**Hand-over after the visit to the universities' purchasing group**

The group buys bench equipment for optics teaching and research labs by framework tender. It wants a motorized scissor lift stage to set the height of lasers, cameras and samples. It expects to call off 400 a year.

- Table 120 x 80 mm, moving from 66 to 126 mm above the bench.
- Payload 20 kg, centred on the table, over the whole stroke. Up to 30 full strokes a working day.
- Full stroke in 12 s or less. One motor step may move the table 10 µm at most, anywhere in the stroke.
- The height must hold when the supply is cut. It must then still be adjustable by hand.
- Rigid parts within 270 mm long and 105 mm wide. Beyond the table's ends nothing may stand higher than 50 mm, because larger plates overhang there.
- Mass 2.2 kg at most, since staff carry stages between benches.
- Table holes: a centre row of M6 at 25 mm pitch, M6 clearance holes 25 mm to each side of it, M5 on a 34 mm square and M4 on a 63 mm square. The base goes on the labs' carrier plates with four M4 on the same 63 mm square, so stages can be stacked.
- The labs keep their control cabinets: 24 V DC, 2 A, drivers for two-phase stepper motors at 2 A a phase, two limit inputs and a nine-pole D socket up to 1.5 m away. The stop button cuts the supply. A broken limit wire must read as a limit.
- No cable may hang on the moving table.
- Dry, clean rooms, 15 to 30 °C. Lab technicians must be able to take up side play in the joints and change the motor with hand tools.

We are a precision equipment maker with turning, milling, grinding, gear cutting, sheet metal, printing and electronics assembly. Our suppliers cover castings, extrusions, mouldings, forgings, plating, heat treatment, bearings and motors.

# The design

**The lowest position sets the forces**

The payload is 20 kg, or 196 N. Base, table and pivot heights take 40 mm of the stack, so the links rise 26 mm at the bottom and 86 mm at the top.

Link length is boxed in. The fixed pivots stand 52.5 mm from the table's middle. For a centred load to stay between the pivots at full height, the link must be at least √(86² + 52.5²) = 101 mm. At 110 mm the slider would run past the end of the base when the stage is down. I take 102 mm. The slider then travels from 98.6 to 54.8 mm from the fixed pivot, which is 43.8 mm.

Slider force is 196 × 98.6 / 26 = 743 N at the bottom and 125 N at the top. With friction in pivots and slides I estimate 920 N at the bottom, still to be tested, and size the drive for that.

**Where the motor can go**

A screw through the moving joints, as on a laboratory jack, would carry motor and cable up and down. Driving the lower slider keeps both on the base.

A 42 mm motor beside the stage would add its width to the 93 mm over the pivot nuts and break the 105 mm limit. There is no room under the table at 66 mm. The motor therefore lies in line with the screw, 22 mm above the bench. A 57 mm motor would break the 50 mm height limit.

**A screw that holds, and a reduction that lifts**

A ball screw would run back when the supply is cut. An M6 x 1 thread has a lead angle of 3.4° against a friction angle of about 10° at a friction of 0.15, so it holds without a brake.

The price is torque: 0.63 N mm per newton, or 920 × 0.63 = 0.58 N m. The motor holds 0.55 N m, and I allow half, 0.275 N m. Direct drive fails. It would also step 1/200 × 3.8 = 19 µm at the bottom.

Two spur pairs of module 0.6, 28:35 and 18:45, give 3.125:1. Both have 63 teeth in all and so the same 18.9 mm centre distance, which brings the drive back to the screw's axis. A single pair at that distance would need about 15 and 48 teeth, and 15 is below the 17 at which 20° teeth undercut.

The motor needs 0.58 / (3.125 × 0.9) = 0.21 N m. If thread friction rises to 0.21, this becomes 0.27 N m, which uses up the allowance.

The load pushes the screw toward the motor. A plain thrust collar would add about 920 × 0.15 × 3.6 = 0.5 N m, so a matched pair of angular contact bearings takes the thrust. The bearing cap returns it to the base through four M3 screws. They are not evenly spaced round the axis, so the upper two carry about 320 N each. A small bearing in the far post steadies the screw's tail, which slides in it.

**Two frames that thread through each other**

Four loose arms would need spacers and aligning. I make each link one frame: two 11 mm arms joined by cross webs, 78 mm wide at the fixed end and 54 mm at the sliding end. The inner frame passes through the outer one.

The bars lie level when the stage is down and crank at 45° to the eyes. The web at the sliding end is only 2 mm thick and clears the guide strap by 1 mm at 66 mm height.

Bending at the inner frame's centre is 196 × 52.5 / 2 = 5.1 N m at every height. Shared by two bars of 11 x 10.5 mm, that is 13 MPa. The outer frame bends less, and its arms thin to 9 mm over a short length.

**Pivots without side play**

Ten equal studs of 42CrMo4 each have an 8 mm ground journal, seated 4 mm deep and held by an M5 x 0.5 foot. The worst carries 460 N about 5.2 mm from its seat, or 48 MPa in bending at the seat's mouth. Phosphor bronze bushes are pressed into the eyes. A lock nut draws a thin washer up to each eye until it just drags, and a technician takes up side play with the same nut.

**Sliders shut in slots**

Guide rods through the sliders have no room: in the lower one the studs' feet end 2.8 mm from the screw. Each brass slider runs on a raised way between two posts, under a strap, with 0.07 mm of play. Its cheeks guide it on the strap's edges. The lower slider is also the screw's nut, with 12 mm of thread. The posts are the hard stops; the lower one comes 0.5 mm of slider travel after the limit.

**Making 400 a year**

- Base, table, straps, bed, bearing cap and motor plate are milled from 6061-T6. In steel the base slab alone would weigh 1.1 kg. Base, table and straps are hard anodised for the brass to run on. Both sliders are milled from brass bar.
- Both links are sawn from one aluminium profile that carries their side view, then milled to their two plans.
- Studs, bushes, screw, bearing housing and knob are turned. The screw's thread is chased and lapped with its own slider, so the two are a matched pair.
- The gears are hobbed: steel on the motor and screw, a bronze cluster between them on a hardened dowel.
- The cover is folded from 1.2 mm 5052 sheet. The sensor board is FR4, on a laser-cut PET film that insulates it from the base.

Motor, bearings, nuts, washers, screws, dowels and connectors are bought.

**Limits and leads**

A magnet in the drive slider trips two Hall switches on a board fixed to the base and bed. The switches and their circuit aren't in the model yet and must be added to the board. The outputs conduct while the way is clear, so a broken wire reads as a limit. The board slides 0.7 mm each way to set the lower limit. The leads pass through a grommet in the motor plate and join the motor cable. Both end in one nine-pole plug on a 2 m run, and nothing is wired to a moving part.

**Assembly and service**

Drive slider and strap go on the base first, then the bed, the screw with its bearings, and the board. The motor carries its pinion through the 22 mm bore of the motor plate, and the plate is dowelled and screwed to the bed. The crossed links are lowered on, then the table with its slider.

To change a motor, the technician takes off the cover, unplugs the sensor leads, undoes their clip and removes two M4 screws. The whole drive end then draws off. With the bronze cluster slipped off its dowel, four M3 screws free the motor. Pinion and knob move to the new motor by their set screws. The spare motor comes with sensor leads and nine-pole plug as one harness, so nothing has to be soldered.

**Check against the brief**

- Table and stroke: met, 120 x 80 mm, 66 to 126 mm.
- Payload: met by calculation at the bottom, 0.21 against 0.275 N m. The friction is to be tested.
- Stroke time: met by calculation. At 5 mm/s of slider, and half that below 80 mm height, it takes about 10 s.
- Step: met. It is 6 µm at the bottom and 1 µm at the top. True positioning is to be tested, as there is no encoder.
- Holding without supply: met by calculation.
- Hand adjustment: met by a 30 mm knob, which asks 0.21 N m / 15 mm = 14 N at its rim at the bottom, but the full stroke takes 137 turns.
- Size: met, 245 x 93 mm, and 44 mm high beyond the table.
- Mass: about 1.9 kg estimated, to be weighed.
- Hole patterns: met. The three M6 over the slider's way are blind, 7 mm deep.
- Cabinet and cables: met, with a 24 V motor drive at 2 A a phase and a 2 m run for 1.5 m. Limits: open until the Hall switches are drawn.
- Service by hand tools: met for pivots and motor. The sliders' 0.1 mm of side play on the straps' edges can't be taken up yet and needs an adjustable gib. A worn screw must be changed together with its slider.
- Thirty strokes a day: wear is to be tested. Screw and pivots are greased but unsealed, which suits clean rooms only.
- 15 to 30 °C: met. Brass slider and aluminium slot differ by about 12 × 0.000003 × 15 = 0.0005 mm, against 0.07 mm of play.

Three other weak spots remain. The screw lies 1.5 mm under the pivots, so at the bottom 920 × 1.5 = 1.4 N m tips the drive slider through its play against the strap. Screw and drive must rise 1.5 mm to the pivots' height, which the 50 mm limit allows. The bearing housing's 13 mm spigot must then shrink, or it would reach 0.5 mm into the strap. At full height, a load centred more than 2 mm toward the motor lifts the fixed pivots through their clearance. A stacked stage with its motor on the same side is such a load. The table's dip must be worked out, and the group asked how far off centre its loads sit. One pivot nut of the drive slider passes over a screw head on the board with only 0.3 mm to spare, so that screw needs a lower head.

design.py (build123d, millimetres) builds the pieces and their assembly, and ends with product, the parts list, where each made piece names the folder of its shop programs. Its other words: bodies: what moves as one, the first standing still; joins: how the copies of a body hold; joints: a tree, each at 0 in the pose drawn; flexible: thin and springy; loops: pins that close a linkage; couples: gears, screws, belts and cables; cables: drawn only; order: each copy with the way it comes from, and how far; show: about six seconds of the product at work; in_place: wound, tied or threaded where it sits; carries: the load of its use; yearly: how many are made in a year; spec: the ratings, loads, sizes and flows of such a product; drives: what moves each axis; tools: tool points with their payload. Part 1 of 2:

FILE: design.py
"""Motorized scissor lift stage: 120 x 80 table, 66 to 126 high, driven by a 42 mm stepper."""

import math

from build123d import *


# Threads and edges
PITCH = {2.5: 0.45, 3: 0.5, 4: 0.7, 5: 0.8, 6: 1}
CLEARANCE = {2.5: 2.7, 3: 3.4, 4: 4.5, 6: 6.6}
HEAD_BORE = {3: 6.5, 4: 8, 6: 11}
LEAD_IN = 0.3
EDGE = 0.5
REAM_ROOM = 0.5

# Plates; both are built face down, with their guide upward
PLATE_LENGTH = 120
PLATE_WIDTH = 80
PLATE_CORNER = 4
PLATE_END = PLATE_LENGTH / 2
BASE_THICKNESS = 15
TABLE_THICKNESS = 8
GRID = 25
OPEN_HOLES = [(k * GRID, 0) for k in (-2, -1)]  # M6
WAY_HOLES = [(k * GRID, 0) for k in (0, 1, 2)]  # M6, in the slider's track
SIDE_ROW_HOLES = [(k * GRID, s * GRID) for s in (-1, 1) for k in (-1, 0, 1)]
COVERED_HOLES = [(x, y) for x, y in SIDE_ROW_HOLES if x >= 0 > y]  # under the sensor board
UNCOVERED_HOLES = [hole for hole in SIDE_ROW_HOLES if hole not in COVERED_HOLES]
SMALL_SQUARE = 34  # M5
STACK_SQUARE = 63  # M4
WAY_HOLE_DEPTH = 7  # blind in the table, so that no screw reaches the slider
COVERED_HOLE_DEPTH = 11  # blind, so that no screw reaches the board
LOAD_BORE_DEPTH = 5  # from under the table: an ISO 4762 M6 head clears the links' eyes by 1
MOUNT_BORE_DEPTH = 6
SCALE_HOLES_X = (27, 35.5)  # M3, for a height scale
SCALE_HOLES_Z = 5
SCALE_HOLE_DEPTH = 4

# Scissor
HEIGHT_LOW = 66
HEIGHT_HIGH = 126
HEIGHT = 104
LINK_LENGTH = 102
PIVOT_X = -52.5
PIVOT_HEIGHT = 8.5  # above each plate
PIVOT_Z = BASE_THICKNESS + PIVOT_HEIGHT
DEAD_HEIGHT = PIVOT_Z + PIVOT_HEIGHT + TABLE_THICKNESS


def link_angle(height):
    return math.degrees(math.asin((height - DEAD_HEIGHT) / LINK_LENGTH))


def slider_x(height):
    return PIVOT_X + LINK_LENGTH * math.cos(math.radians(link_angle(height)))


# Sliders
SLIDER_LENGTH = 12
SLIDER_WIDTH = 30
SLIDE_PLAY = 0.07  # in the slot; it lies on the strap's side, as the load keeps the slider on its way
WAY_COAT = 0.01  # the way's anodising grows into it
CHEEK_PLAY = 0.1
CHEEK_HEIGHT = 8  # above the pivot
CHEEK_CHAMFER = 1.5
MAGNET_D = 3
MAGNET_HEIGHT = 1.5
MAGNET_SEAT = (3.1, 1.6)  # the magnet lies sunk, its south pole down
MAGNET_AT = (-3.5, -12.5)
OVERTRAVEL = 0.5  # from the lower limit to the hard stop

# Guide: a way and two posts on each plate, closed by a strap
WAY_WIDTH = 21
WAY_HEIGHT = 2.5
WAY_ROOT = 3.2  # the cutter's radius
SLOT_HEIGHT = 12
POST_HEIGHT = WAY_HEIGHT + SLOT_HEIGHT
POST_WIDTH = 28
POST_CHAMFER = 1.5
TAIL_POST_X = (-17.5, -10.5)
HEAD_POST_X = (slider_x(HEIGHT_LOW) + SLIDER_LENGTH / 2 + OVERTRAVEL, PLATE_END)
LUG_X = (-PLATE_END, -46)
LUG_Y = (16, 27)
LUG_CHAMFER = 1.5
STRAP_WIDTH = 24
STRAP_THICKNESS = 3
STRAP_SCREWS = [(x, s * y) for x, y in ((-13.5, 8), (56, 5.5)) for s in (-1, 1)]
STRAP_THREAD_DEPTH = 6
COUNTERSINK_D = 6.72  # ISO 10642 M3

# Links: one profile, cut two ways; built with the bars level and the sliding end high
EYE_Z = (HEIGHT_LOW - DEAD_HEIGHT) / 2
EYE_X = math.sqrt((LINK_LENGTH / 2) ** 2 - EYE_Z**2)
EYE_RADIUS = 6.5
BAR_Z = (1, 11.5)
CRANK_ANGLE = 45
HUB_HALF_WIDTH = 11
HUB_RADIUS = 10
KNEE_RADIUS = 6
THROAT_RADIUS = 5
ARM_THICKNESS = 11
ARM_GAP = 1
NARROW_Y = SLIDER_WIDTH / 2 + ARM_GAP + ARM_THICKNESS
WIDE_Y = NARROW_Y + ARM_GAP + ARM_THICKNESS
JOG_X = (18, 37)
JOG_BLEND = 6
WEB_X = (22, 37.5)
THIN_WEB = 2  # clears the straps down to the hard stop
WINDOW_CORNER = 3.5
WINDOW_RELIEF = 2
WINDOW_RELIEF_X = (-10, -7)
WINDOW_SPLAY = 6.5
TOOLING_HOLES = (29, 21.5)
TOOLING_D = 6
TOOLING_DEPTH = 4

# Pivots: each stud stands in a bored pilot, and its lock nut draws a thrust washer up to the eye, so that no end play is left
BUSH_BORE = 8  # H7, sized in line after pressing
BUSH_SEAT = 10
BUSH_PRESS = 0.03
BUSH_FLANGE_D = 12
FORK_PLAY = 0.05  # a side, for the fork to go on; the nuts take it up
BUSH_FLANGE = ARM_GAP - FORK_PLAY
THRUST_WASHER = (6.06, 12, 0.5)  # DIN 988, 6 x 12 x 0.5
JOURNAL_D = BUSH_BORE - 0.015  # g6
JOURNAL_EDGE = 0.2
RELIEF_D = 4.6
RELIEF_WIDTH = 1.6
EYE_FACE = ARM_GAP + ARM_THICKNESS
JOURNAL_END = EYE_FACE - RELIEF_WIDTH  # inside the eye, so that the nut meets no shoulder
NUT_SEAT = EYE_FACE + THRUST_WASHER[2]
STUD_THREAD = 6
STUD_HEAD = 7
STUD_END = NUT_SEAT + STUD_HEAD
STUD_FLATS = (4.5, 5)  # across and long, for the driver; they lie inside the nut
STUD_PILOT = 4
STUD_FOOT = 9.2  # pilot and thread
FOOT_THREAD = 5  # M5 x 0.5
FOOT_PITCH = 0.5
FOOT_RELIEF = (4.2, 1.2)  # diameter and width
SLIDER_THREAD_DEPTH = STUD_FOOT + 1.5 * FOOT_PITCH

# Lead screw and its bearings
AXIS_Z = 22
SCREW_D = 6  # M6 x 1
SCREW_LEAD = 1
THRUST_BEARING = (6, 17, 6)  # two 706, back to back: bore, outside, width
TAIL_BEARING = (3, 7, 3)  # 683; its outer ring is bonded, and the screw floats in it
TAIL_SEAT_D = TAIL_BEARING[1] + 0.03
TAIL_JOURNAL_D = TAIL_BEARING[0] - 0.02
BEARING_X = 63
BEARING_END = BEARING_X + 2 * THRUST_BEARING[2]
COLLAR_D = 8.5
COLLAR_LENGTH = 2.5
TAIL_LENGTH = 4
LOCK_PITCH = 0.75
SHAFT_D = 5
SHAFT_PLAY = 0.02
FLAT_HEIGHT = 2  # from the axis
FLAT_LENGTH = 7.5
HOUSING_D = 31
HOUSING_LENGTH = 13
CAP_NIP = 0.5  # the cap stands off the housing, so that it bears on the outer rings
SPIGOT_D = 13
SPIGOT_SEAT = 1.5
SPIGOT_PLAY = 0.04
HOUSING_BORE = 10
BEARING_RELIEF = (13.5, 0.5)  # diameter and depth that clear the inner ring
HOUSING_BOLT_RADIUS = 11.7
HOUSING_BOLT_ANGLES = (20, 160, 230, 310)
HOUSING_BOLTS = [(HOUSING_BOLT_RADIUS * math.cos(math.radians(a)), HOUSING_BOLT_RADIUS * math.sin(math.radians(a))) for a in HOUSING_BOLT_ANGLES]
HOUSING_THREAD_DEPTH = 8.5

# Drive box
BOX_X = (68.5, 104)
BOX_HEIGHT = 40
COVER_SHEET = 1.2
COVER_BEND = 1.2
COVER_FOOT = 0.3  # above the bench
COVER_SCREW = (88.5, 4)
COVER_THREAD_DEPTH = 6
CAP_END = 78.5
CAP_GAP = 0.4  # to the cover
CAP_CORNER = 2
CAP_WING_Z = 17  # the board passes under it
CAP_LOBE = (12.5, 8)  # half width and lowest edge
CAP_ROOT = 3.5
CHANNEL_WIDTH = 32
CHANNEL_Z = 6
BED_SCREW = (33.5, 9.5)
BED_BORE_DEPTH = 8
BED_THREAD_DEPTH = 10.5
PLATE_SCREW = (25.5, 7)
BED_DOWEL = (26, 5)
PLATE_DOWEL = (21, 3.5)  # clear of the motor screws
DOWEL_D = 3
DOWEL_LENGTH = 10
DOWEL_DEPTH = 5.5
DOWEL_SLIP = 0.03
DOWEL_PRESS = 0.015
MOTOR_PLATE_THICKNESS = 15
MOTOR_PLATE_HEIGHT = 44
MOTOR_PLATE_CORNER = 1
MOTOR_PLATE_BORE_DEPTH = 7
MOTOR_X = BOX_X[1] + MOTOR_PLATE_THICKNESS

# Stepper, NEMA 17
MOTOR_SIDE = 42.3
MOTOR_CHAMFER = 4.5
MOTOR_FRONT = 8.5
MOTOR_STACK = 31.5
MOTOR_REAR = 8
MOTOR_LENGTH = MOTOR_FRONT + MOTOR_STACK + MOTOR_REAR
STACK_SIDE = 41.6
STACK_D = 48.5
STACK_LAND = 30
STACK_BEVEL = 1.5
ROTOR_D = 25
MOTOR_SQUARE = 31
MOTOR_THREAD_DEPTH = 4.5
MOTOR_PILOT = (22, 2)
MOTOR_PILOT_PLAY = 0.05
MOTOR_SHAFT = 20
MOTOR_TAIL = 14
MOTOR_FLATS = (15, 12)  # front and rear
HOOD = (13.5, 11, 21)  # along the motor, outward, high
HOOD_CHAMFER = 3
HOOD_NOSE = (10, 2)
MOTOR_CABLE_D = 6

# Reduction: two spur pairs on one layshaft keep the motor in line with the screw
MODULE = 0.6
PRESSURE_ANGLE = 20
TOOTH_THINNING = 0.04  # on each gear
PINION_TEETH = 28  # on the motor
CLUSTER_TEETH = (35, 18)
WHEEL_TEETH = 45  # on the screw
FIRST_RATIO = CLUSTER_TEETH[0] / PINION_TEETH
SECOND_RATIO = WHEEL_TEETH / CLUSTER_TEETH[1]
CENTRE_DISTANCE = MODULE * (PINION_TEETH + CLUSTER_TEETH[0]) / 2
LAYSHAFT_ANGLE = 2.5 * 360 / (PINION_TEETH + CLUSTER_TEETH[0])  # the cluster clears bed and cover, and both pairs mesh
LAYSHAFT_AT = (CENTRE_DISTANCE * math.cos(math.radians(LAYSHAFT_ANGLE)), AXIS_Z + CENTRE_DISTANCE * math.sin(math.radians(LAYSHAFT_ANGLE)))
LAYSHAFT_D = 6  # ISO 8734
LAYSHAFT_LENGTH = 40
CLUSTER_BORE = LAYSHAFT_D + 0.03
CLUSTER_END_PLAY = 0.15  # to the cap, and to the motor plate
CLUSTER_NOSE_D = 8  # it passes the cap's screws
CLUSTER_WAIST_D = 9  # the hob runs out over it
GEAR_HUB = (14, 8)  # diameter and length
GEAR_SCREW = 4
PINION_X = (MOTOR_X - MOTOR_SHAFT, BOX_X[1])  # flush with the shaft's end
WHEEL_X = (82.5, 88.5)
FACE_OVERLAP = 0.4  # a pinion is so much wider than its wheel, on each side
CLUSTER_X = ((PINION_X[0] + FACE_OVERLAP, PINION_X[1] - FACE_OVERLAP), (WHEEL_X[0] - FACE_OVERLAP, WHEEL_X[1] + FACE_OVERLAP))
CLUSTER_ENDS = (CAP_END + CLUSTER_END_PLAY, BOX_X[1] - CLUSTER_END_PLAY)
LOCK_END = WHEEL_X[0] + LEAD_IN  # the wheel's bore stops on this shoulder
SCREW_END = WHEEL_X[1] + GEAR_HUB[1]

# Knob
KNOB_D = 30
KNOB_RIM = 8
KNOB_HUB = (14, 8)
KNOB_CHAMFER = 1
KNOB_GAP = 2
KNOB_BORE_DEPTH = 12.5

# Sensor board and leads
BOARD_END = 87
BOARD_Y = (-35, -20.5)
BOARD_THICKNESS = 0.8
FILM_THICKNESS = 0.2  # insulates the board from base and bed
FILM_SLOT = 3
BOARD_CORNER = 1
BOARD_SCREWS = [(14.5, -30.5), (62.5, -28)]
BOARD_THREAD_DEPTH = 5
BOARD_SET = 0.7  # its slots let it slide so far each way, to set the lower limit
BOARD_NOTCH = (10, -26.5)  # width and floor, round a mounting screw
TONGUE = (6, -11)  # width and tip
HALL_REACH = 2.5  # a unipolar 7 mT switch trips this far before the magnet is over it
UPPER_OVERRUN = 1.9  # past the full height; the switch then stays tripped up to the hard stop
HALL_Y = -13.2
HALL_X = (slider_x(HEIGHT_HIGH) + MAGNET_AT[0] - HALL_REACH - UPPER_OVERRUN, slider_x(HEIGHT_LOW) + MAGNET_AT[0] + HALL_REACH)
SOCKET_X = 82
SOCKET = (4.05, 8.25, 4.25)  # JST GH, 4 poles
PLUG = (6.5, 6.2, 3.2)
PLUG_DEPTH = 3.2
PLUG_GRIP = 0.04
LEAD_D = 2.2
LEAD_Y = -30
CLIP_X = 97.5
CLIP_D = 4  # squeezes the two leads
CLIP_WIDTH = 10
CLIP_BAND = 1.2
CLIP_HOLE = 4.4
CLIP_REACH = 10  # from the leads to the screw
CLIP_THREAD_DEPTH = 6
CLIP_WASHER = (4.3, 9, 0.8)  # ISO 7089 M4
LEAD_Z = BASE_THICKNESS + CLIP_BAND + CLIP_D / 2
GROMMET = (12, 1.5, 8, 16, 2)  # hole, panel, bore, flange diameter, flange thickness; the sensor plug passes through it
GROMMET_RECESS = (17, 2)
GROMMET_AT = (-29.5, 21)
GROMMET_SAG = 1.5  # the leads lie so far under its middle
TIE_AT = (156, -56.5, 5.5)
TIE_BUNDLE = 8.5
D_PLUG_AT = (215, -70, 8)


def square(side):
    return [(x * side / 2, y * side / 2) for x, y in ((-1, -1), (1, -1), (1, 1), (-1, 1))]


def pair(y, z):
    return [(-y, z), (y, z)]


def facing(direction, *points):
    """Places on a face whose outward normal is direction."""
    return Locations(*[Plane(origin=p, z_dir=direction).location for p in points])


def outline(corners, plane=Plane.XY):
    """A closed outline from (x, y, corner radius)."""
    with BuildSketch(plane) as sketch:
        Polygon(*[c[:2] for c in corners], align=None)
        for x, y, radius in corners:
            if radius:
                fillet(sketch.vertices().sort_by_distance((x, y, 0))[0], radius)
    return sketch.sketch


def mirrored(half):
    """The corners of an outline that is symmetric about its x axis."""
    return half + [(x, -y, radius) for x, y, radius in reversed(half)]


def turned(profile, axis=Axis.Z):
    """Revolves a profile of (radius, place along the axis)."""
    with BuildSketch(Plane.XZ) as section:
        Polygon(*[p if axis == Axis.Z else p[::-1] for p in profile], align=None)
    revolve(section.sketch, axis)


def drilled_depth(size, depth, pitch=None):
    return depth + 1.5 * (pitch or PITCH[size])


def tapped(size, depth, pitch=None):
    Hole(size / 2, depth)
    Hole((size - (pitch or PITCH[size])) / 2, drilled_depth(size, depth, pitch))


def seat(diameter, depth):
    Hole(diameter / 2, depth)
    Cone(diameter / 2, diameter / 2 + LEAD_IN, LEAD_IN, align=(Align.CENTER, Align.CENTER, Align.MAX), mode=Mode.SUBTRACT)


def reamer_drill(diameter):
    return round(diameter - 0.2, 1)


def reamed(diameter, depth):
    seat(diameter, depth)
    Hole(reamer_drill(diameter) / 2, depth + REAM_ROOM)


def rectangle(xs, ys, radius=0):
    return [(xs[0], ys[0], radius), (xs[1], ys[0], radius), (xs[1], ys[1], radius), (xs[0], ys[1], radius)]


BASE_OUTLINE = mirrored([(PLATE_END, PLATE_WIDTH / 2, EDGE), (-PLATE_END, PLATE_WIDTH / 2, PLATE_CORNER)])
TABLE_OUTLINE = rectangle((-PLATE_END, PLATE_END), (-PLATE_WIDTH / 2, PLATE_WIDTH / 2), PLATE_CORNER)
TAIL_POST_SIDE = [(TAIL_POST_X[1], POST_WIDTH / 2, 0), (TAIL_POST_X[0] + POST_CHAMFER, POST_WIDTH / 2, 0), (TAIL_POST_X[0], POST_WIDTH / 2 - POST_CHAMFER, 0)]
HEAD_POST_SIDE = [(HEAD_POST_X[1], POST_WIDTH / 2, 0), (HEAD_POST_X[0], POST_WIDTH / 2, 0)]
WAY_SIDE = [(HEAD_POST_X[0], WAY_WIDTH / 2, WAY_ROOT), (TAIL_POST_X[1], WAY_WIDTH / 2, WAY_ROOT)]
WAY_OUTLINE = mirrored(HEAD_POST_SIDE + WAY_SIDE + TAIL_POST_SIDE)
POSTS = [mirrored(TAIL_POST_SIDE), mirrored(HEAD_POST_SIDE)]
LUGS = [rectangle(LUG_X, LUG_Y), rectangle(LUG_X, (-LUG_Y[1], -LUG_Y[0]))]


def add_guide(plate, thickness):
    """The way, posts and pivot lugs, and the holes that both plates have."""
    top = thickness + POST_HEIGHT
    extrude(outline(WAY_OUTLINE), thickness + WAY_HEIGHT, dir=(0, 0, 1))
    for island in POSTS + LUGS:
        extrude(outline(island), top, dir=(0, 0, 1))
    crests = plate.edges().filter_by(Axis.Y).group_by(Axis.Z)[-1].filter_by_position(Axis.X, *LUG_X)
    chamfer(crests, LUG_CHAMFER)
    with Locations(*[(x, y, top) for x, y in STRAP_SCREWS]):
        tapped(3, STRAP_THREAD_DEPTH)
    for side in (-1, 1):
        with facing((0, side, 0), (PIVOT_X, side * LUG_Y[1], thickness + PIVOT_HEIGHT)):
            seat(BUSH_BORE, STUD_PILOT)
            Hole(FOOT_THREAD / 2, LUG_Y[1] - LUG_Y[0])
    with Locations(*OPEN_HOLES):
        Hole(3, top)
    with Locations(*square(SMALL_SQUARE)):
        Hole(2.5, top)


def add_slab(corners):
    """Base or bed, with its two long top edges chamfered."""
    with BuildSketch(Plane.YZ) as section:
        Rectangle(PLATE_WIDTH, BASE_THICKNESS, align=(Align.CENTER, Align.MIN))
        chamfer(section.vertices().group_by(Axis.Y)[-1], EDGE)
    extrude(section.sketch, MOTOR_X, both=True)
    extrude(outline(corners), BASE_THICKNESS, dir=(0, 0, 1), mode=Mode.INTERSECT)


def make_base():
    way = BASE_THICKNESS + WAY_HEIGHT
    with BuildPart() as base:
        add_slab(BASE_OUTLINE)
        add_guide(base, BASE_THICKNESS)
        with Locations(*UNCOVERED_HOLES, *WAY_HOLES):
            Hole(3, way + 2 * PITCH[6])
        with Locations(*[(x, y, way) for x, y in WAY_HOLES[:-1]]):
            seat(6, WAY_HEIGHT)
        with facing((0, 0, -1), *[(x, y, 0) for x, y in COVERED_HOLES]):
            tapped(6, COVERED_HOLE_DEPTH)
        with Locations(*[(x, y, BASE_THICKNESS) for x, y in square(STACK_SQUARE)]):
            CounterBoreHole(CLEARANCE[4] / 2, HEAD_BORE[4] / 2, MOUNT_BORE_DEPTH, BASE_THICKNESS)
        with Locations((*BOARD_SCREWS[0], BASE_THICKNESS)):
            tapped(2.5, BOARD_THREAD_DEPTH)
        with facing((1, 0, 0), (PLATE_END, 0, AXIS_Z)):
            seat(SPIGOT_D, SPIGOT_SEAT)
            Hole(TAIL_SEAT_D / 2, PLATE_END - TAIL_POST_X[0])  # both posts in line
        with facing((1, 0, 0), *[(PLATE_END, y, AXIS_Z + z) for y, z in HOUSING_BOLTS]):
            tapped(3, HOUSING_THREAD_DEPTH)
        with facing((1, 0, 0), *[(PLATE_END, y, z) for y, z in pair(*BED_SCREW)]):
            tapped(4, BED_THREAD_DEPTH)
        with facing((1, 0, 0), *[(PLATE_END, y, z) for y, z in pair(*BED_DOWEL)]):
            reamed(DOWEL_D + DOWEL_SLIP, DOWEL_DEPTH)
    return base.part


def make_table():
    with BuildPart() as table:
        extrude(outline(TABLE_OUTLINE), TABLE_THICKNESS, dir=(0, 0, 1))
        chamfer(table.edges().group_by(Axis.Z)[0], EDGE)
        add_guide(table, TABLE_THICKNESS)
        with Locations(*[(x, y, TABLE_THICKNESS) for x, y in SIDE_ROW_HOLES]):
            CounterBoreHole(CLEARANCE[6] / 2, HEAD_BORE[6] / 2, LOAD_BORE_DEPTH, TABLE_THICKNESS)
        with facing((0, 0, -1), *[(x, y, 0) for x, y in WAY_HOLES]):
            tapped(6, WAY_HOLE_DEPTH)
        with Locations(*square(STACK_SQUARE)):
            Hole(2, TABLE_THICKNESS)
        for side in (-1, 1):
            with facing((0, side, 0), *[(x, side * PLATE_WIDTH / 2, SCALE_HOLES_Z) for x in SCALE_HOLES_X]):
                tapped(3, SCALE_HOLE_DEPTH)
    return table.part


STRAP_OUTLINE = rectangle((TAIL_POST_X[0], PLATE_END), (-STRAP_WIDTH / 2, STRAP_WIDTH / 2))


def make_guide_strap():
    with BuildPart() as strap:
        extrude(outline(STRAP_OUTLINE), STRAP_THICKNESS, dir=(0, 0, 1))
        with Locations(*[(x, y, STRAP_THICKNESS) for x, y in STRAP_SCREWS]):
            CounterSinkHole(CLEARANCE[3] / 2, COUNTERSINK_D / 2, STRAP_THICKNESS, 90)
    return strap.part


def link_profile():
    """The side view that both links share."""
    sin, cos = math.sin(math.radians(CRANK_ANGLE)), math.cos(math.radians(CRANK_ANGLE))

    def crank(centre, offset, z):
        return centre[0] + ((z - centre[1]) * cos - offset) / sin, z

    with BuildSketch(Plane.XZ) as profile:
        with BuildLine():
            for s in (1, -1):
                start = (EYE_X - EYE_RADIUS * sin, EYE_Z + EYE_RADIUS * cos)
                end = (-EYE_X - EYE_RADIUS * sin, -EYE_Z + EYE_RADIUS * cos)
                knees = [crank((EYE_X, EYE_Z), EYE_RADIUS, BAR_Z[1]), crank((0, 0), HUB_HALF_WIDTH, BAR_Z[1]), crank((0, 0), HUB_HALF_WIDTH, -BAR_Z[0]), crank((-EYE_X, -EYE_Z), EYE_RADIUS, -BAR_Z[0])]
                FilletPolyline(*[(s * x, s * z) for x, z in (start, *knees, end)], radius=[THROAT_RADIUS, HUB_RADIUS, THROAT_RADIUS, KNEE_RADIUS])
                CenterArc((s * EYE_X, s * EYE_Z), EYE_RADIUS, CRANK_ANGLE - s * 90, 180)
        make_face()
    return profile.sketch


def link_jog(outer):
    """Where the side steps in from the wide end to the narrow one."""
    return JOG_X if outer else (-JOG_X[1], -JOG_X[0])


def link_plan(outer):
    start, end = link_jog(outer)
    return mirrored([(PLATE_END, NARROW_Y, 0), (end, NARROW_Y, JOG_BLEND), (start, WIDE_Y, JOG_BLEND), (-PLATE_END, WIDE_Y, 0)])


def link_fork(end):
    """The gap between the eyes: end 1 straddles a slider, end -1 the lugs."""
    y = (NARROW_Y if end > 0 else WIDE_Y) - ARM_THICKNESS
    return mirrored([(end * (PLATE_END + ARM_THICKNESS), y, 0), (end * WEB_X[1], y, WINDOW_CORNER)])


def link_window(outer):
    if not outer:
        y = NARROW_Y - ARM_THICKNESS
        return mirrored([(WEB_X[0], y, WINDOW_CORNER), (-WEB_X[0], y, WINDOW_CORNER)])
    y = WIDE_Y - ARM_THICKNESS
    splay = [(WEB_X[0], y - WINDOW_SPLAY, WINDOW_CORNER), (WEB_X[0] - WINDOW_SPLAY, y, WINDOW_CORNER)]
    relief = [(WINDOW_RELIEF_X[1], y, WINDOW_CORNER), (WINDOW_RELIEF_X[0], y + WINDOW_RELIEF, WINDOW_CORNER), (-WEB_X[0], y + WINDOW_RELIEF, WINDOW_CORNER)]
    return mirrored(splay + relief)


def link_eyes(outer):
    """The bush seats: x, z and the half width there."""
    return [(EYE_X, EYE_Z, NARROW_Y), (-EYE_X, -EYE_Z, WIDE_Y)] + [(0, 0, WIDE_Y)] * outer


def tooling_holes():
    x, y = TOOLING_HOLES
    return [(end * x, side * y, BAR_Z[1] if end > 0 else -BAR_Z[0]) for end in (-1, 1) for side in (-1, 1)]


def link_frame(outer):
    reach = EYE_Z + EYE_RADIUS + 1
    with BuildPart() as frame:
        extrude(link_profile(), WIDE_Y + 1, both=True)
        extrude(outline(link_plan(outer)), reach, both=True, mode=Mode.INTERSECT)
        for opening in (link_fork(-1), link_window(outer), link_fork(1)):
            extrude(outline(opening), reach, both=True, mode=Mode.SUBTRACT)
        with Locations((sum(WEB_X) / 2, 0, BAR_Z[0] + THIN_WEB)):
            Box(WEB_X[1] - WEB_X[0] + 4 * WINDOW_CORNER, 2 * (NARROW_Y - ARM_THICKNESS), reach, align=(Align.CENTER, Align.CENTER, Align.MIN), mode=Mode.SUBTRACT)
        for side in (-1, 1):
            with facing((0, side, 0), *[(x, side * y, z) for x, z, y in link_eyes(outer)]):
                seat(BUSH_SEAT, ARM_THICKNESS / 2)
            with facing((0, -side, 0), *[(x, side * (y - ARM_THICKNESS), z) for x, z, y in link_eyes(outer)]):
                seat(BUSH_SEAT, ARM_THICKNESS / 2)
    return frame.part


def make_outer_link():
    return link_frame(outer=True)


def make_inner_link():
    with BuildPart() as link:
        add(link_frame(outer=False))
        for side in (-1, 1):
            with facing((0, side, 0), (0, side * NARROW_Y, 0)):
                seat(BUSH_BORE, STUD_PILOT)
                Hole(FOOT_THREAD / 2, ARM_THICKNESS)
        with Locations(*tooling_holes()):
            Hole(TOOLING_D / 2, TOOLING_DEPTH)
    return link.part


SLIDER_HALF = SLOT_HEIGHT / 2 - WAY_COAT
GROOVE_FLOOR = SLOT_HEIGHT - SLIDE_PLAY - SLIDER_HALF
SLIDER_GROOVE = STRAP_WIDTH + CHEEK_PLAY
SLIDER_OUTLINE = rectangle((-SLIDER_LENGTH / 2, SLIDER_LENGTH / 2), (-SLIDER_WIDTH / 2, SLIDER_WIDTH / 2))


def make_upper_slider():
    with BuildPart() as slider:
        extrude(outline(SLIDER_OUTLINE, Plane.XY.offset(-SLIDER_HALF)), SLIDER_HALF + CHEEK_HEIGHT, dir=(0, 0, 1))
        chamfer(slider.edges().filter_by(Axis.Y).group_by(Axis.Z)[-1], CHEEK_CHAMFER)
        with Locations((0, 0, GROOVE_FLOOR)):
            Box(SLIDER_LENGTH, SLIDER_GROOVE, CHEEK_HEIGHT, align=(Align.CENTER, Align.CENTER, Align.MIN), mode=Mode.SUBTRACT)
        for side in (-1, 1):
            with facing((0, side, 0), (0, side * SLIDER_WIDTH / 2, 0)):
                seat(BUSH_BORE, STUD_PILOT)
                tapped(FOOT_THREAD, SLIDER_THREAD_DEPTH, FOOT_PITCH)
    return slider.part


def make_drive_slider():
    with BuildPart() as slider:
        add(make_upper_slider())
        with facing((1, 0, 0), (0, 0, AXIS_Z - PIVOT_Z)):
            Hole(SCREW_D / 2, SLIDER_LENGTH)
        with facing((0, 0, -1), (*MAGNET_AT, -SLIDER_HALF)):
            Hole(MAGNET_SEAT[0] / 2, MAGNET_SEAT[1])
    return slider.part


THREAD_CHAMFER = 0.7
FOOT_CHAMFER = 0.4
FOOT_START = STUD_PILOT + FOOT_RELIEF[1]


def make_pivot_stud():
    r, neck, journal = STUD_THREAD / 2, RELIEF_D / 2, JOURNAL_D / 2
    foot_r, foot_neck = FOOT_THREAD / 2, FOOT_RELIEF[0] / 2
    with BuildPart() as stud:
        foot = [(0, -STUD_FOOT), (foot_r - FOOT_CHAMFER, -STUD_FOOT), (foot_r, FOOT_CHAMFER - STUD_FOOT), (foot_r, -FOOT_START), (foot_neck, -FOOT_START), (foot_neck, -STUD_PILOT)]
        shank = [(journal - JOURNAL_EDGE, -STUD_PILOT), (journal, JOURNAL_EDGE - STUD_PILOT), (journal, JOURNAL_END - JOURNAL_EDGE), (journal - JOURNAL_EDGE, JOURNAL_END)]
        head = [(neck, JOURNAL_END), (neck, EYE_FACE), (r, EYE_FACE), (r, STUD_END - THREAD_CHAMFER), (r - THREAD_CHAMFER, STUD_END), (0, STUD_END)]
        turned(foot + shank + head)
        with Locations((0, 0, STUD_END)), PolarLocations(STUD_FLATS[0] / 2, 2):
            Box(r, STUD_THREAD, STUD_FLATS[1], align=(Align.MIN, Align.CENTER, Align.MAX), mode=Mode.SUBTRACT)
    return stud.part


def make_pivot_bush():
    bore, body, flange = BUSH_BORE / 2, (BUSH_SEAT + BUSH_PRESS) / 2, BUSH_FLANGE_D / 2
    with BuildPart() as bush:
        outside = [(flange, -BUSH_FLANGE), (flange, 0), (body, 0), (body, ARM_THICKNESS - 2 * LEAD_IN), (body - LEAD_IN, ARM_THICKNESS)]
        inside = [(bore + LEAD_IN, ARM_THICKNESS), (bore, ARM_THICKNESS - LEAD_IN), (bore, LEAD_IN - BUSH_FLANGE), (bore + LEAD_IN, -BUSH_FLANGE)]
        turned(outside + inside)
    return bush.part


SCREW_START = TAIL_POST_X[0]
THREAD_X = (SCREW_START + TAIL_LENGTH, BEARING_X - COLLAR_LENGTH - RELIEF_WIDTH)
LOCK_RELIEF_X = (BEARING_END - 1.4, BEARING_END + 0.2)
STUB_D = SHAFT_D - SHAFT_PLAY


def make_lead_screw():
    r, neck, tail, collar, stub = SCREW_D / 2, RELIEF_D / 2, TAIL_JOURNAL_D / 2, COLLAR_D / 2, STUB_D / 2
    with BuildPart() as screw:
        journal = [(0, SCREW_START), (tail - LEAD_IN, SCREW_START), (tail, SCREW_START + LEAD_IN), (tail, THREAD_X[0])]
        thread = [(r - THREAD_CHAMFER, THREAD_X[0]), (r, THREAD_X[0] + THREAD_CHAMFER), (r, THREAD_X[1]), (neck, THREAD_X[1]), (neck, BEARING_X - COLLAR_LENGTH)]
        thrust = [(collar, BEARING_X - COLLAR_LENGTH), (collar, BEARING_X), (r, BEARING_X), (r, LOCK_RELIEF_X[0]), (stub, LOCK_RELIEF_X[0]), (stub, LOCK_RELIEF_X[1])]
        drive = [(r, LOCK_RELIEF_X[1]), (r, LOCK_END - EDGE), (stub, LOCK_END), (stub, SCREW_END - LEAD_IN), (stub - LEAD_IN, SCREW_END), (0, SCREW_END)]
        turned(journal + thread + thrust + drive, Axis.X)
        with Locations((SCREW_END, 0, FLAT_HEIGHT)):
            Box(FLAT_LENGTH, SHAFT_D, SHAFT_D, align=(Align.MAX, Align.CENTER, Align.MIN), mode=Mode.SUBTRACT)
    return screw.part


def tip_d(teeth):
    return MODULE * (teeth + 2)


def cut_teeth(teeth, xs):
    """Involute gaps about the x axis; a tooth points along +y."""
    pitch, pressure = MODULE * teeth / 2, math.radians(PRESSURE_ANGLE)
    base, root, beyond = pitch * math.cos(pressure), pitch - 1.25 * MODULE, pitch + 1.25 * MODULE

    def flank(r, side):
        roll = math.acos(min(base / r, 1))
        half = (math.pi * MODULE / 2 + TOOTH_THINNING) / (2 * pitch) + math.tan(roll) - roll - math.tan(pressure) + pressure
        return r * math.cos(half), side * r * math.sin(half)

    foot = max(base, root + 0.3 * MODULE)
    with BuildSketch() as gap:
        with BuildLine():
            for side in (-1, 1):
                Line(flank(root, side), flank(foot, side))
                ThreePointArc(flank(foot, side), flank(pitch, side), flank(beyond, side))
            for r in (root, beyond):
                Line(flank(r, -1), flank(r, 1))
        make_face()
    with BuildSketch(Plane.YZ.offset(xs[0])) as gaps, PolarLocations(0, teeth, 180 / teeth):
        add(gap.sketch)
    extrude(gaps.sketch, xs[1] - xs[0], dir=(1, 0, 0), mode=Mode.SUBTRACT)


def rim(teeth, xs):
    """A gear's blank; its chamfers lead the teeth into mesh."""
    r = tip_d(teeth) / 2
    return [(r - LEAD_IN, xs[0]), (r, xs[0] + LEAD_IN), (r, xs[1] - LEAD_IN), (r - LEAD_IN, xs[1])]


def bore_profile(diameter, start, end):
    r = diameter / 2
    return [(r + LEAD_IN, end), (r, end - LEAD_IN), (r, start + LEAD_IN), (r + LEAD_IN, start)]


HUB_BORE = SHAFT_D + SHAFT_PLAY


def gear_screw_x(xs):
    return xs[1] + GEAR_HUB[1] / 2


def hub_gear(teeth, xs):
    hub, end = GEAR_HUB[0] / 2, xs[1] + GEAR_HUB[1]
    with BuildPart() as gear:
        turned(rim(teeth, xs) + [(hub, xs[1]), (hub, end - EDGE), (hub - EDGE, end)] + bore_profile(HUB_BORE, xs[0], end), Axis.X)
        cut_teeth(teeth, xs)
        with Locations((gear_screw_x(xs), 0, hub)):
            Hole(GEAR_SCREW / 2, hub)
    return gear.part


def make_motor_pinion():
    return hub_gear(PINION_TEETH, PINION_X)


def make_screw_wheel():
    return hub_gear(WHEEL_TEETH, WHEEL_X)


def make_cluster_gear():  # it runs greased on the layshaft
    nose, waist = CLUSTER_NOSE_D / 2, CLUSTER_WAIST_D / 2
    (start, end), (wheel, pinion) = CLUSTER_ENDS, CLUSTER_X
    with BuildPart() as cluster:
        small = [(nose - JOURNAL_EDGE, start), (nose, start + JOURNAL_EDGE), (nose, pinion[0]), *rim(CLUSTER_TEETH[1], pinion), (waist, pinion[1])]
        large = [(waist, wheel[0]), *rim(CLUSTER_TEETH[0], wheel), (waist, wheel[1]), (waist, end)]
        turned(small + large + bore_profile(CLUSTER_BORE, start, end), Axis.X)
        for teeth, xs in zip(CLUSTER_TEETH, CLUSTER_X):
            cut_teeth(teeth, xs)
    return cluster.part


SPIGOT_LENGTH = SPIGOT_SEAT - 0.2


def make_bearing_housing():
    r, spigot, bore, ring, relief = HOUSING_D / 2, (SPIGOT_D - SPIGOT_PLAY) / 2, HOUSING_BORE / 2, THRUST_BEARING[1] / 2, BEARING_RELIEF[0] / 2
    floor = BEARING_X - PLATE_END
    with BuildPart() as housing:
        outside = [(spigot - LEAD_IN, -SPIGOT_LENGTH), (spigot, LEAD_IN - SPIGOT_LENGTH), (spigot, 0), (r - EDGE, 0), (r, EDGE), (r, HOUSING_LENGTH - EDGE), (r - EDGE, HOUSING_LENGTH)]
        inside = [(ring + LEAD_IN, HOUSING_LENGTH), (ring, HOUSING_LENGTH - LEAD_IN), (ring, floor), (relief, floor), (relief, floor - BEARING_RELIEF[1]), (bore, floor - BEARING_RELIEF[1]), (bore, -SPIGOT_LENGTH)]
        turned(outside + inside, Axis.X)
        with facing((1, 0, 0), *[(0, y, z) for y, z in HOUSING_BOLTS]):
            Hole(CLEARANCE[3] / 2, HOUSING_LENGTH)
    return housing.part


CAP_START = BOX_X[0] + CAP_GAP
CAP_SEAT_X = PLATE_END + HOUSING_LENGTH + CAP_NIP
CAP_Y = PLATE_WIDTH / 2 - CAP_GAP
CAP_TOP = BOX_HEIGHT - COVER_SHEET - CAP_GAP
CAP_SIDE = [(CAP_LOBE[0], CAP_LOBE[1], CAP_ROOT), (CAP_LOBE[0], CAP_WING_Z, CAP_ROOT), (CAP_Y, CAP_WING_Z, 0), (CAP_Y, CAP_TOP, CAP_CORNER)]
CAP_OUTLINE = CAP_SIDE + [(-y, z, radius) for y, z, radius in reversed(CAP_SIDE)]


def make_bearing_cap():  # it clamps the bearings and closes the box
    with BuildPart() as cap:
        extrude(outline(CAP_OUTLINE, Plane.YZ.offset(CAP_START)), CAP_END - CAP_START, dir=(1, 0, 0))
        with Locations((CAP_SEAT_X, 0, AXIS_Z)):
            Box(HOUSING_LENGTH, CHANNEL_WIDTH, BOX_HEIGHT, align=(Align.MAX, Align.CENTER, Align.CENTER), mode=Mode.SUBTRACT)
        with facing((-1, 0, 0), (CAP_SEAT_X, 0, AXIS_Z)):
            seat(THRUST_BEARING[1] + SPIGOT_PLAY, BEARING_END - CAP_SEAT_X)
            Hole(BEARING_RELIEF[0] / 2, HOUSING_LENGTH)
        with facing((1, 0, 0), *[(CAP_END, y, AXIS_Z + z) for y, z in HOUSING_BOLTS]):
            Hole(CLEARANCE[3] / 2, HOUSING_LENGTH)
    return cap.part


BED_OUTLINE = mirrored([(BOX_X[1], PLATE_WIDTH / 2, 0), (PLATE_END, PLATE_WIDTH / 2, EDGE)])
BED_ENDS = [(-1, PLATE_END, BED_DOWEL), (1, BOX_X[1], PLATE_DOWEL)]
CLIP_SCREW = (CLIP_X, LEAD_Y + CLIP_REACH)


def make_drive_bed():
    length = BOX_X[1] - PLATE_END
    with BuildPart() as bed:
        add_slab(BED_OUTLINE)
        with Locations((PLATE_END, 0, CHANNEL_Z)):
            Box(length, CHANNEL_WIDTH, BASE_THICKNESS, align=(Align.MIN, Align.CENTER, Align.MIN), mode=Mode.SUBTRACT)
        with facing((1, 0, 0), *[(BOX_X[1], y, z) for y, z in pair(*BED_SCREW)]):
            CounterBoreHole(CLEARANCE[4] / 2, HEAD_BORE[4] / 2, BED_BORE_DEPTH, length)
        with facing((1, 0, 0), *[(BOX_X[1], y, z) for y, z in pair(*PLATE_SCREW)]):
            tapped(4, BED_THREAD_DEPTH)
        for side, x, dowel in BED_ENDS:
            with facing((side, 0, 0), *[(x, y, z) for y, z in pair(*dowel)]):
                reamed(DOWEL_D - DOWEL_PRESS, DOWEL_DEPTH)
            with facing((0, side, 0), (COVER_SCREW[0], side * PLATE_WIDTH / 2, COVER_SCREW[1])):
                tapped(3, COVER_THREAD_DEPTH)
        with Locations((*BOARD_SCREWS[1], BASE_THICKNESS)):
            tapped(2.5, BOARD_THREAD_DEPTH)
        with Locations((*CLIP_SCREW, BASE_THICKNESS)):
            tapped(4, CLIP_THREAD_DEPTH)
    return bed.part


MOTOR_PLATE_OUTLINE = rectangle((-PLATE_WIDTH / 2, PLATE_WIDTH / 2), (0, MOTOR_PLATE_HEIGHT), MOTOR_PLATE_CORNER)
GROMMET_X = MOTOR_X - GROMMET_RECESS[1]


def make_motor_plate():
    with BuildPart() as plate:
        extrude(outline(MOTOR_PLATE_OUTLINE, Plane.YZ.offset(BOX_X[1])), MOTOR_PLATE_THICKNESS, dir=(1, 0, 0))
        chamfer(plate.faces().filter_by(Axis.X).edges(), EDGE)
        with facing((1, 0, 0), (MOTOR_X, 0, AXIS_Z)):  # NEMA 17 pilot
            seat(MOTOR_PILOT[0] + MOTOR_PILOT_PLAY, MOTOR_PLATE_THICKNESS)
        with facing((-1, 0, 0), *[(BOX_X[1], y, AXIS_Z + z) for y, z in square(MOTOR_SQUARE)]):
            CounterBoreHole(CLEARANCE[3] / 2, HEAD_BORE[3] / 2, MOTOR_PLATE_BORE_DEPTH, MOTOR_PLATE_THICKNESS)
        with facing((1, 0, 0), *[(MOTOR_X, y, z) for y, z in pair(*PLATE_SCREW)]):
            CounterBoreHole(CLEARANCE[4] / 2, HEAD_BORE[4] / 2, MOTOR_PLATE_BORE_DEPTH, MOTOR_PLATE_THICKNESS)
        with facing((-1, 0, 0), *[(BOX_X[1], y, z) for y, z in pair(*PLATE_DOWEL)]):
            reamed(DOWEL_D + DOWEL_SLIP, DOWEL_DEPTH)
        for side, x in ((-1, BOX_X[1]), (1, MOTOR_X)):
            with facing((side, 0, 0), (x, *LAYSHAFT_AT)):
                seat(LAYSHAFT_D - DOWEL_PRESS, MOTOR_PLATE_THICKNESS / 2)
        with facing((1, 0, 0), (MOTOR_X, *GROMMET_AT)):
            CounterBoreHole(GROMMET[0] / 2, GROMMET_RECESS[0] / 2, GROMMET_RECESS[1], MOTOR_PLATE_THICKNESS)
        with facing((-1, 0, 0), (BOX_X[1], *GROMMET_AT)):
            Hole(GROMMET_RECESS[0] / 2, GROMMET_X - GROMMET[1] - BOX_X[1])
    return plate.part


def make_cover():
    y = PLATE_WIDTH / 2
    with BuildPart() as cover:
        for grow, mode in ((COVER_SHEET, Mode.ADD), (0, Mode.SUBTRACT)):
            top, radius = BOX_HEIGHT - COVER_SHEET + grow, COVER_BEND + grow
            section = outline([(-y - grow, COVER_FOOT, 0), (y + grow, COVER_FOOT, 0), (y + grow, top, radius), (-y - grow, top, radius)], Plane.YZ.offset(BOX_X[0]))
            extrude(section, BOX_X[1] - BOX_X[0], dir=(1, 0, 0), mode=mode)
        with facing((0, 1, 0), (COVER_SCREW[0], 0, COVER_SCREW[1])):
            Hole(CLEARANCE[3] / 2, PLATE_WIDTH)
    return cover.part


KNOB_LENGTH = KNOB_HUB[1] + KNOB_RIM


def make_knob():  # its knurled rim is drawn plain
    r, hub, c = KNOB_D / 2, KNOB_HUB[0] / 2, KNOB_CHAMFER
    with BuildPart() as knob:
        turned([(0, 0), (hub - EDGE, 0), (hub, EDGE), (hub, KNOB_HUB[1]), (r - c, KNOB_HUB[1]), (r, KNOB_HUB[1] + c), (r, KNOB_LENGTH - c), (r - c, KNOB_LENGTH), (0, KNOB_LENGTH)], Axis.X)
        with facing((-1, 0, 0), (0, 0, 0)):
            reamed(HUB_BORE, KNOB_BORE_DEPTH)
        with Locations((KNOB_HUB[1] / 2, 0, hub)):
            Hole(1.5, hub)
    return knob.part


def board_corners():
    x0, x1, (front, back), r = HALL_X[0] - TONGUE[0] / 2, BOARD_END, BOARD_Y, BOARD_CORNER
    left, right = STACK_SQUARE / 2 - BOARD_NOTCH[0] / 2, STACK_SQUARE / 2 + BOARD_NOTCH[0] / 2
    corners = [(x0, front), (left, front), (left, BOARD_NOTCH[1]), (right, BOARD_NOTCH[1]), (right, front), (x1, front), (x1, back)]
    for x in reversed(HALL_X):
        corners += [(x + TONGUE[0] / 2, back), (x + TONGUE[0] / 2, TONGUE[1]), (x - TONGUE[0] / 2, TONGUE[1]), (x - TONGUE[0] / 2, back)]
    return [(x, y, r) for x, y in corners[:-1]]


def board_sheet(thickness, slot):
    with BuildPart() as sheet:
        extrude(outline(board_corners()), thickness, dir=(0, 0, 1))
        with BuildSketch(), Locations(*BOARD_SCREWS):
            SlotCenterToCenter(2 * BOARD_SET, slot)
        extrude(amount=thickness, mode=Mode.SUBTRACT)
    return sheet.part


def make_sensor_board():
    return board_sheet(BOARD_THICKNESS, CLEARANCE[2.5])


def make_board_film():  # self-adhesive, on the board's back
    return board_sheet(FILM_THICKNESS, FILM_SLOT)


# Bought units. The motor is built along +x from its flange.
def motor_cap(start, length):
    with BuildSketch(Plane.YZ.offset(start)) as section:
        Rectangle(MOTOR_SIDE, MOTOR_SIDE)
        chamfer(section.vertices(), MOTOR_CHAMFER)
        Circle(SHAFT_D / 2 + 0.1, mode=Mode.SUBTRACT)
    extrude(section.sketch, length)


def make_motor_front_cap():
    with BuildPart() as cap:
        motor_cap(0, MOTOR_FRONT)
        with BuildSketch(Plane.YZ):
            Circle(MOTOR_PILOT[0] / 2)
            Circle(SHAFT_D / 2 + 0.1, mode=Mode.SUBTRACT)
        extrude(amount=-MOTOR_PILOT[1])
        with facing((-1, 0, 0), *[(0, y, z) for y, z in square(MOTOR_SQUARE)]):
            Hole(1.5, MOTOR_THREAD_DEPTH)
    return cap.part


def make_motor_stator():
    with BuildPart() as stator:
        with BuildSketch(mode=Mode.PRIVATE) as land:
            Rectangle(STACK_SIDE, STACK_LAND)
            chamfer(land.vertices(), STACK_BEVEL)
        with BuildSketch(Plane.YZ.offset(MOTOR_FRONT)):
            Rectangle(STACK_SIDE, STACK_SIDE)
            Circle(STACK_D / 2, mode=Mode.INTERSECT)
            with PolarLocations(0, 2, angular_range=180):
                add(land.sketch)
            Circle(ROTOR_D / 2 + 0.2, mode=Mode.SUBTRACT)
        extrude(amount=MOTOR_STACK)
    return stator.part


OUTLET = (MOTOR_LENGTH - HOOD[0] - HOOD_NOSE[1], -MOTOR_SIDE / 2 - HOOD[1] / 2, 0)


def make_motor_rear_cap():
    with BuildPart() as cap:
        with Locations((MOTOR_LENGTH, -MOTOR_SIDE / 2, 0)):
            Box(*HOOD, align=(Align.MAX, Align.MAX, Align.CENTER))
        chamfer(cap.edges().filter_by(Axis.X).group_by(Axis.Y)[0], HOOD_CHAMFER)
        with facing((1, 0, 0), OUTLET):
            Cylinder(HOOD_NOSE[0] / 2, HOOD_NOSE[1], align=(Align.CENTER, Align.CENTER, Align.MIN))
            Hole(MOTOR_CABLE_D / 2, HOOD_NOSE[1])
        motor_cap(MOTOR_LENGTH - MOTOR_REAR, MOTOR_REAR)
        with facing((1, 0, 0), (MOTOR_LENGTH, 0, 0)):
            Hole(8, 1)  # the rear bearing's recess
        with facing((1, 0, 0), *[(MOTOR_LENGTH, y, z) for y, z in square(MOTOR_SQUARE)]):
            CounterBoreHole(1.2, 3, 1, 2.5)  # the case screws' heads
    return cap.part


def make_motor_rotor():
    r, drum, end = SHAFT_D / 2, ROTOR_D / 2, MOTOR_LENGTH + MOTOR_TAIL
    x0, x1 = MOTOR_FRONT + 0.1, MOTOR_FRONT + MOTOR_STACK - 0.1
    with BuildPart() as rotor:
        turned([(0, -MOTOR_SHAFT), (r - LEAD_IN, -MOTOR_SHAFT), (r, LEAD_IN - MOTOR_SHAFT), (r, x0), (drum, x0), (drum, x1), (r, x1), (r, end - LEAD_IN), (r - LEAD_IN, end), (0, end)], Axis.X)
        for x, flat in zip((-MOTOR_SHAFT, end), MOTOR_FLATS):
            with Locations((x, 0, FLAT_HEIGHT)):
                Box(2 * flat, SHAFT_D, SHAFT_D, align=(Align.CENTER, Align.CENTER, Align.MIN), mode=Mode.SUBTRACT)
    return rotor.part


def make_bearing_ring(size, outer):  # its balls and cage are left out
    bore, outside, width = size
    split = bore / 2 + 0.16 * (outside - bore)
    with BuildPart() as ring:
        r0, r1 = (split + 0.05, outside / 2) if outer else (bore / 2, split)
        turned([(r0, 0), (r1, 0), (r1, width), (r0, width)])
    return ring.part


def make_socket_screw(size, length):  # ISO 4762
    head, key = {3: (5.5, 2.5), 4: (7, 3)}[size]
    with BuildPart() as screw:
        turned([(0, -length), (0.38 * size, -length), (size / 2, 0.12 * size - length), (size / 2, 0), (head / 2, 0), (head / 2, 0.9 * size), (head / 2 - 0.1 * size, size), (0, size)])
        hexagon_socket(size, key, size / 2)
    return screw.part


def make_button_screw(size, length):  # ISO 7380
    head, height, key = {2.5: (4.7, 1.4, 1.5), 3: (5.7, 1.65, 2), 4: (7.6, 2.2, 2.5)}[size]
    with BuildPart() as screw:
        with BuildSketch(Plane.XZ):
            with BuildLine():
                Polyline((0.45 * size, height), (0, height), (0, -length), (0.38 * size, -length), (size / 2, 0.12 * size - length), (size / 2, 0), (head / 2, 0), (head / 2, 0.15 * height))
                RadiusArc((head / 2, 0.15 * height), (0.45 * size, height), -size)
            make_face()
        revolve(axis=Axis.Z)
        hexagon_socket(height, key, 0.6 * height)
    return screw.part


def make_countersunk_screw(length):  # ISO 10642 M3
    with BuildPart() as screw:
        turned([(0, -length), (1.2, -length), (1.5, 0.3 - length), (1.5, 1.5 - COUNTERSINK_D / 2), (COUNTERSINK_D / 2, 0), (0, 0)])
        hexagon_socket(0, 2, 1.1)
    return screw.part

def make_set_screw(size, length):  # ISO 4026
    with BuildPart() as screw:
        turned([(0, -length), (0.38 * size, -length), (size / 2, 0.12 * size - length), (size / 2, 0), (0, 0)])
        hexagon_socket(0, size / 2, size / 2)
    return screw.part


def hexagon_socket(top, key, depth):
    with BuildSketch(Plane.XY.offset(top)) as socket:
        RegularPolygon(key / 2, 6, major_radius=False)
    extrude(socket.sketch, -depth, mode=Mode.SUBTRACT)


def make_nut(height, crown=0):  # M6; with a crown, ISO 7040
    with BuildPart() as nut:
        with BuildSketch():
            RegularPolygon(5, 6, major_radius=False)
        extrude(amount=height)
        with BuildSketch(Plane.XZ):
            Polygon((3, 0), (5, 0), (5.8, 0.6), (5.8, height - 0.6), (5, height), (3, height), align=None)
        revolve(axis=Axis.Z, mode=Mode.INTERSECT)
        if crown:
            with BuildSketch(Plane.XZ) as ring:
                Polygon((3, height), (4.7, height), (4.7, height + crown), (3.7, height + crown), (3.7, height + crown - 0.5), (3, height + crown - 0.5), align=None)
                fillet(ring.vertices().group_by(Axis.X)[-1].sort_by(Axis.Y)[-1], 0.7)
            revolve(axis=Axis.Z)
    return nut.part


def make_pin(diameter, length):
    with BuildPart() as pin:
        Cylinder(diameter / 2, length, align=(Align.CENTER, Align.CENTER, Align.MIN))
        chamfer(pin.edges().filter_by(GeomType.CIRCLE), diameter / 10)
    return pin.part


def make_socket():
    with BuildPart() as socket:
        Box(*SOCKET, align=(Align.MIN, Align.CENTER, Align.MIN))
        with Locations((SOCKET[0] - PLUG_DEPTH, 0, SOCKET[2] / 2)):
            Box(PLUG[0], PLUG[1] - PLUG_GRIP, PLUG[2] - PLUG_GRIP, align=(Align.MIN, Align.CENTER, Align.CENTER), mode=Mode.SUBTRACT)
    return socket.part


def make_plug():
    with BuildPart() as plug:
        Box(*PLUG, align=(Align.MIN, Align.CENTER, Align.CENTER))
        with Locations((PLUG[0], 0, PLUG[2] / 2)):
            Box(PLUG[0] - PLUG_DEPTH - 0.3, PLUG[1] / 2, 1, align=(Align.MAX, Align.CENTER, Align.MIN))  # the latch, which keys it
    return plug.part


def make_grommet():
    hole, panel, bore, flange, lip = GROMMET
    with BuildPart() as grommet:
        with Locations((0, 0, lip / 2), (0, 0, -panel - lip / 2)):
            Cylinder(flange / 2, lip)
        fillet(grommet.edges().filter_by(GeomType.CIRCLE), 0.4 * lip)
        with Locations((0, 0, -panel / 2)):
            Cylinder(hole / 2, panel)
        Hole(bore / 2)
    return grommet.part


def make_lead_clip():
    r, b, end = CLIP_D / 2 + CLIP_BAND / 2, 1 + CLIP_BAND / 2, CLIP_REACH + 5
    loop, upper = r + CLIP_BAND / 2, 1.5 * CLIP_BAND + 0.02
    fall = math.degrees(math.asin((loop - upper - b) / (r + b)))
    knee = (r + b) * math.cos(math.radians(fall))
    with BuildPart() as clip:
        with BuildLine(Plane.XZ) as path:
            Line((end, CLIP_BAND / 2), (0, CLIP_BAND / 2))
            CenterArc((0, loop), r, -90, -270 - fall)
            CenterArc((knee, upper + b), b, 180 - fall, 90 + fall)
            Line((knee, upper), (end, upper))
        with BuildSketch(Plane(origin=(end, 0, CLIP_BAND / 2), x_dir=(0, 1, 0), z_dir=(-1, 0, 0))):
            Rectangle(CLIP_WIDTH, CLIP_BAND)
        sweep(path=path.line)
        with Locations((CLIP_REACH, 0)):
            Hole(CLIP_HOLE / 2)
        fillet(clip.edges().filter_by(Axis.Z).group_by(Axis.X)[-1], 0.4 * CLIP_WIDTH)
    return clip.part


def make_washer(bore, outside, thickness):
    with BuildPart() as washer:
        Cylinder(outside / 2, thickness, align=(Align.CENTER, Align.CENTER, Align.MIN))
        Hole(bore / 2)
    return washer.part


def make_cable_tie():
    with BuildPart() as tie:
        with BuildSketch(Plane.YZ):
            Circle(TIE_BUNDLE / 2 + 1)
        extrude(amount=1.25, both=True)
        with Locations((0, TIE_BUNDLE / 2 + 1.8, 0)):
            Box(4.7, 3.6, 5)
        with facing((1, 0, 0), (0, 0, 0)):
            Hole(TIE_BUNDLE / 2)
    return tie.part


def make_d_plug():  # DE-9 in a hood; the cable enters at the origin
    with BuildPart() as plug:
        extrude(outline(mirrored([(38, 16, 1), (22, 16, 4), (6, 7, 2), (0, 7, 1)])), D_PLUG_AT[2], both=True)
        shell = [(-7.4, -4, 2), (7.4, -4, 2), (8.8, 4, 2), (-8.8, 4, 2)]
        extrude(outline(shell, Plane.YZ.offset(38)), 6, dir=(1, 0, 0))
        extrude(outline([(0.94 * y, 0.88 * z, 1.6) for y, z, _ in shell], Plane.YZ.offset(38.5)), 6, dir=(1, 0, 0), mode=Mode.SUBTRACT)
        pins = [(40.5, k * 2.77, 1.42) for k in (-2, -1, 0, 1, 2)] + [(40.5, k * 2.77, -1.42) for k in (-1.5, -0.5, 0.5, 1.5)]
        with facing((1, 0, 0), *pins):
            Cylinder(0.5, 6)
        with facing((1, 0, 0), (39, -12.5, 0), (39, 12.5, 0)):
            Cylinder(1.4, 6)
    return plug.part


SLIDER_X = slider_x(HEIGHT)
UPPER_Z = HEIGHT - TABLE_THICKNESS - PIVOT_HEIGHT
CENTRE = ((PIVOT_X + SLIDER_X) / 2, 0, (PIVOT_Z + UPPER_Z) / 2)
TILT = link_angle(HEIGHT) - link_angle(HEIGHT_LOW)
KNOB_X = MOTOR_X + MOTOR_LENGTH + KNOB_GAP
BOARD_Z = BASE_THICKNESS + FILM_THICKNESS
BOARD_TOP = BOARD_Z + BOARD_THICKNESS
PLUG_X = SOCKET_X + SOCKET[0] - PLUG_DEPTH
PLUG_Z = BOARD_TOP + SOCKET[2] / 2
CLIP_TOP = BASE_THICKNESS + 2 * CLIP_BAND + 0.02

# x, z and the half width of what carries the studs
PIVOTS = [
    (PIVOT_X, PIVOT_Z, NARROW_Y),  # base
    (SLIDER_X, PIVOT_Z, SLIDER_WIDTH / 2),  # drive slider
    (CENTRE[0], CENTRE[2], NARROW_Y),  # inner link
    (PIVOT_X, UPPER_Z, NARROW_Y),  # table
    (SLIDER_X, UPPER_Z, SLIDER_WIDTH / 2),  # upper slider
]


def at_pivots(out):
    return [Location((x, side * (y + out), z), (-90 * side, 0, 0)) for x, z, y in PIVOTS for side in (-1, 1)]


def along_x(x, y, z, way=1):
    return Location((x, y, z), (0, 90 * way, 0))


if __name__ == "__main__":
    on_table = Location((0, 0, HEIGHT), (180, 0, 0))
    on_motor = Location((MOTOR_X, 0, AXIS_Z))
    strap, stud, bush, washer = make_guide_strap(), make_pivot_stud(), make_pivot_bush(), make_washer(*THRUST_WASHER)
    pivot_nut, strap_screw, gear_screw, dowel = make_nut(5.2, 1.8), make_countersunk_screw(8), make_set_screw(GEAR_SCREW, 5), make_pin(DOWEL_D, DOWEL_LENGTH)
    thrust_outer, thrust_inner = make_bearing_ring(THRUST_BEARING, True), make_bearing_ring(THRUST_BEARING, False)
    cap_screw, bed_screw, plate_screw, motor_screw = make_socket_screw(3, 25), make_socket_screw(4, 45), make_socket_screw(4, 16), make_socket_screw(3, 12)
    cover_screw, board_screw = make_button_screw(3, 6), make_button_screw(2.5, 5)
    strap_seats = [Location((0, 0, BASE_THICKNESS + POST_HEIGHT)), on_table * Location((0, 0, TABLE_THICKNESS + POST_HEIGHT))]
    thrust_seats = [along_x(BEARING_X + k * THRUST_BEARING[2], 0, AXIS_Z) for k in (0, 1)]
    set_screw_z = AXIS_Z + FLAT_HEIGHT + 5
    assembly = Compound(children=[
        Location() * make_base(),  # Base-1
        on_table * make_table(),  # Table-1
        *[place * strap for place in strap_seats],  # Guide strap
        *[place * Location((x, y, STRAP_THICKNESS)) * strap_screw for place in strap_seats for x, y in STRAP_SCREWS],  # Strap screw
        Location(CENTRE, (0, -TILT, 0)) * make_inner_link(),  # Inner link-1
        Location(CENTRE, (0, TILT, 0)) * Rot(180, 0, 0) * make_outer_link(),  # Outer link-1
        Location((SLIDER_X, 0, PIVOT_Z)) * make_drive_slider(),  # Drive slider-1
        Location((SLIDER_X, 0, UPPER_Z), (180, 0, 0)) * make_upper_slider(),  # Upper slider-1
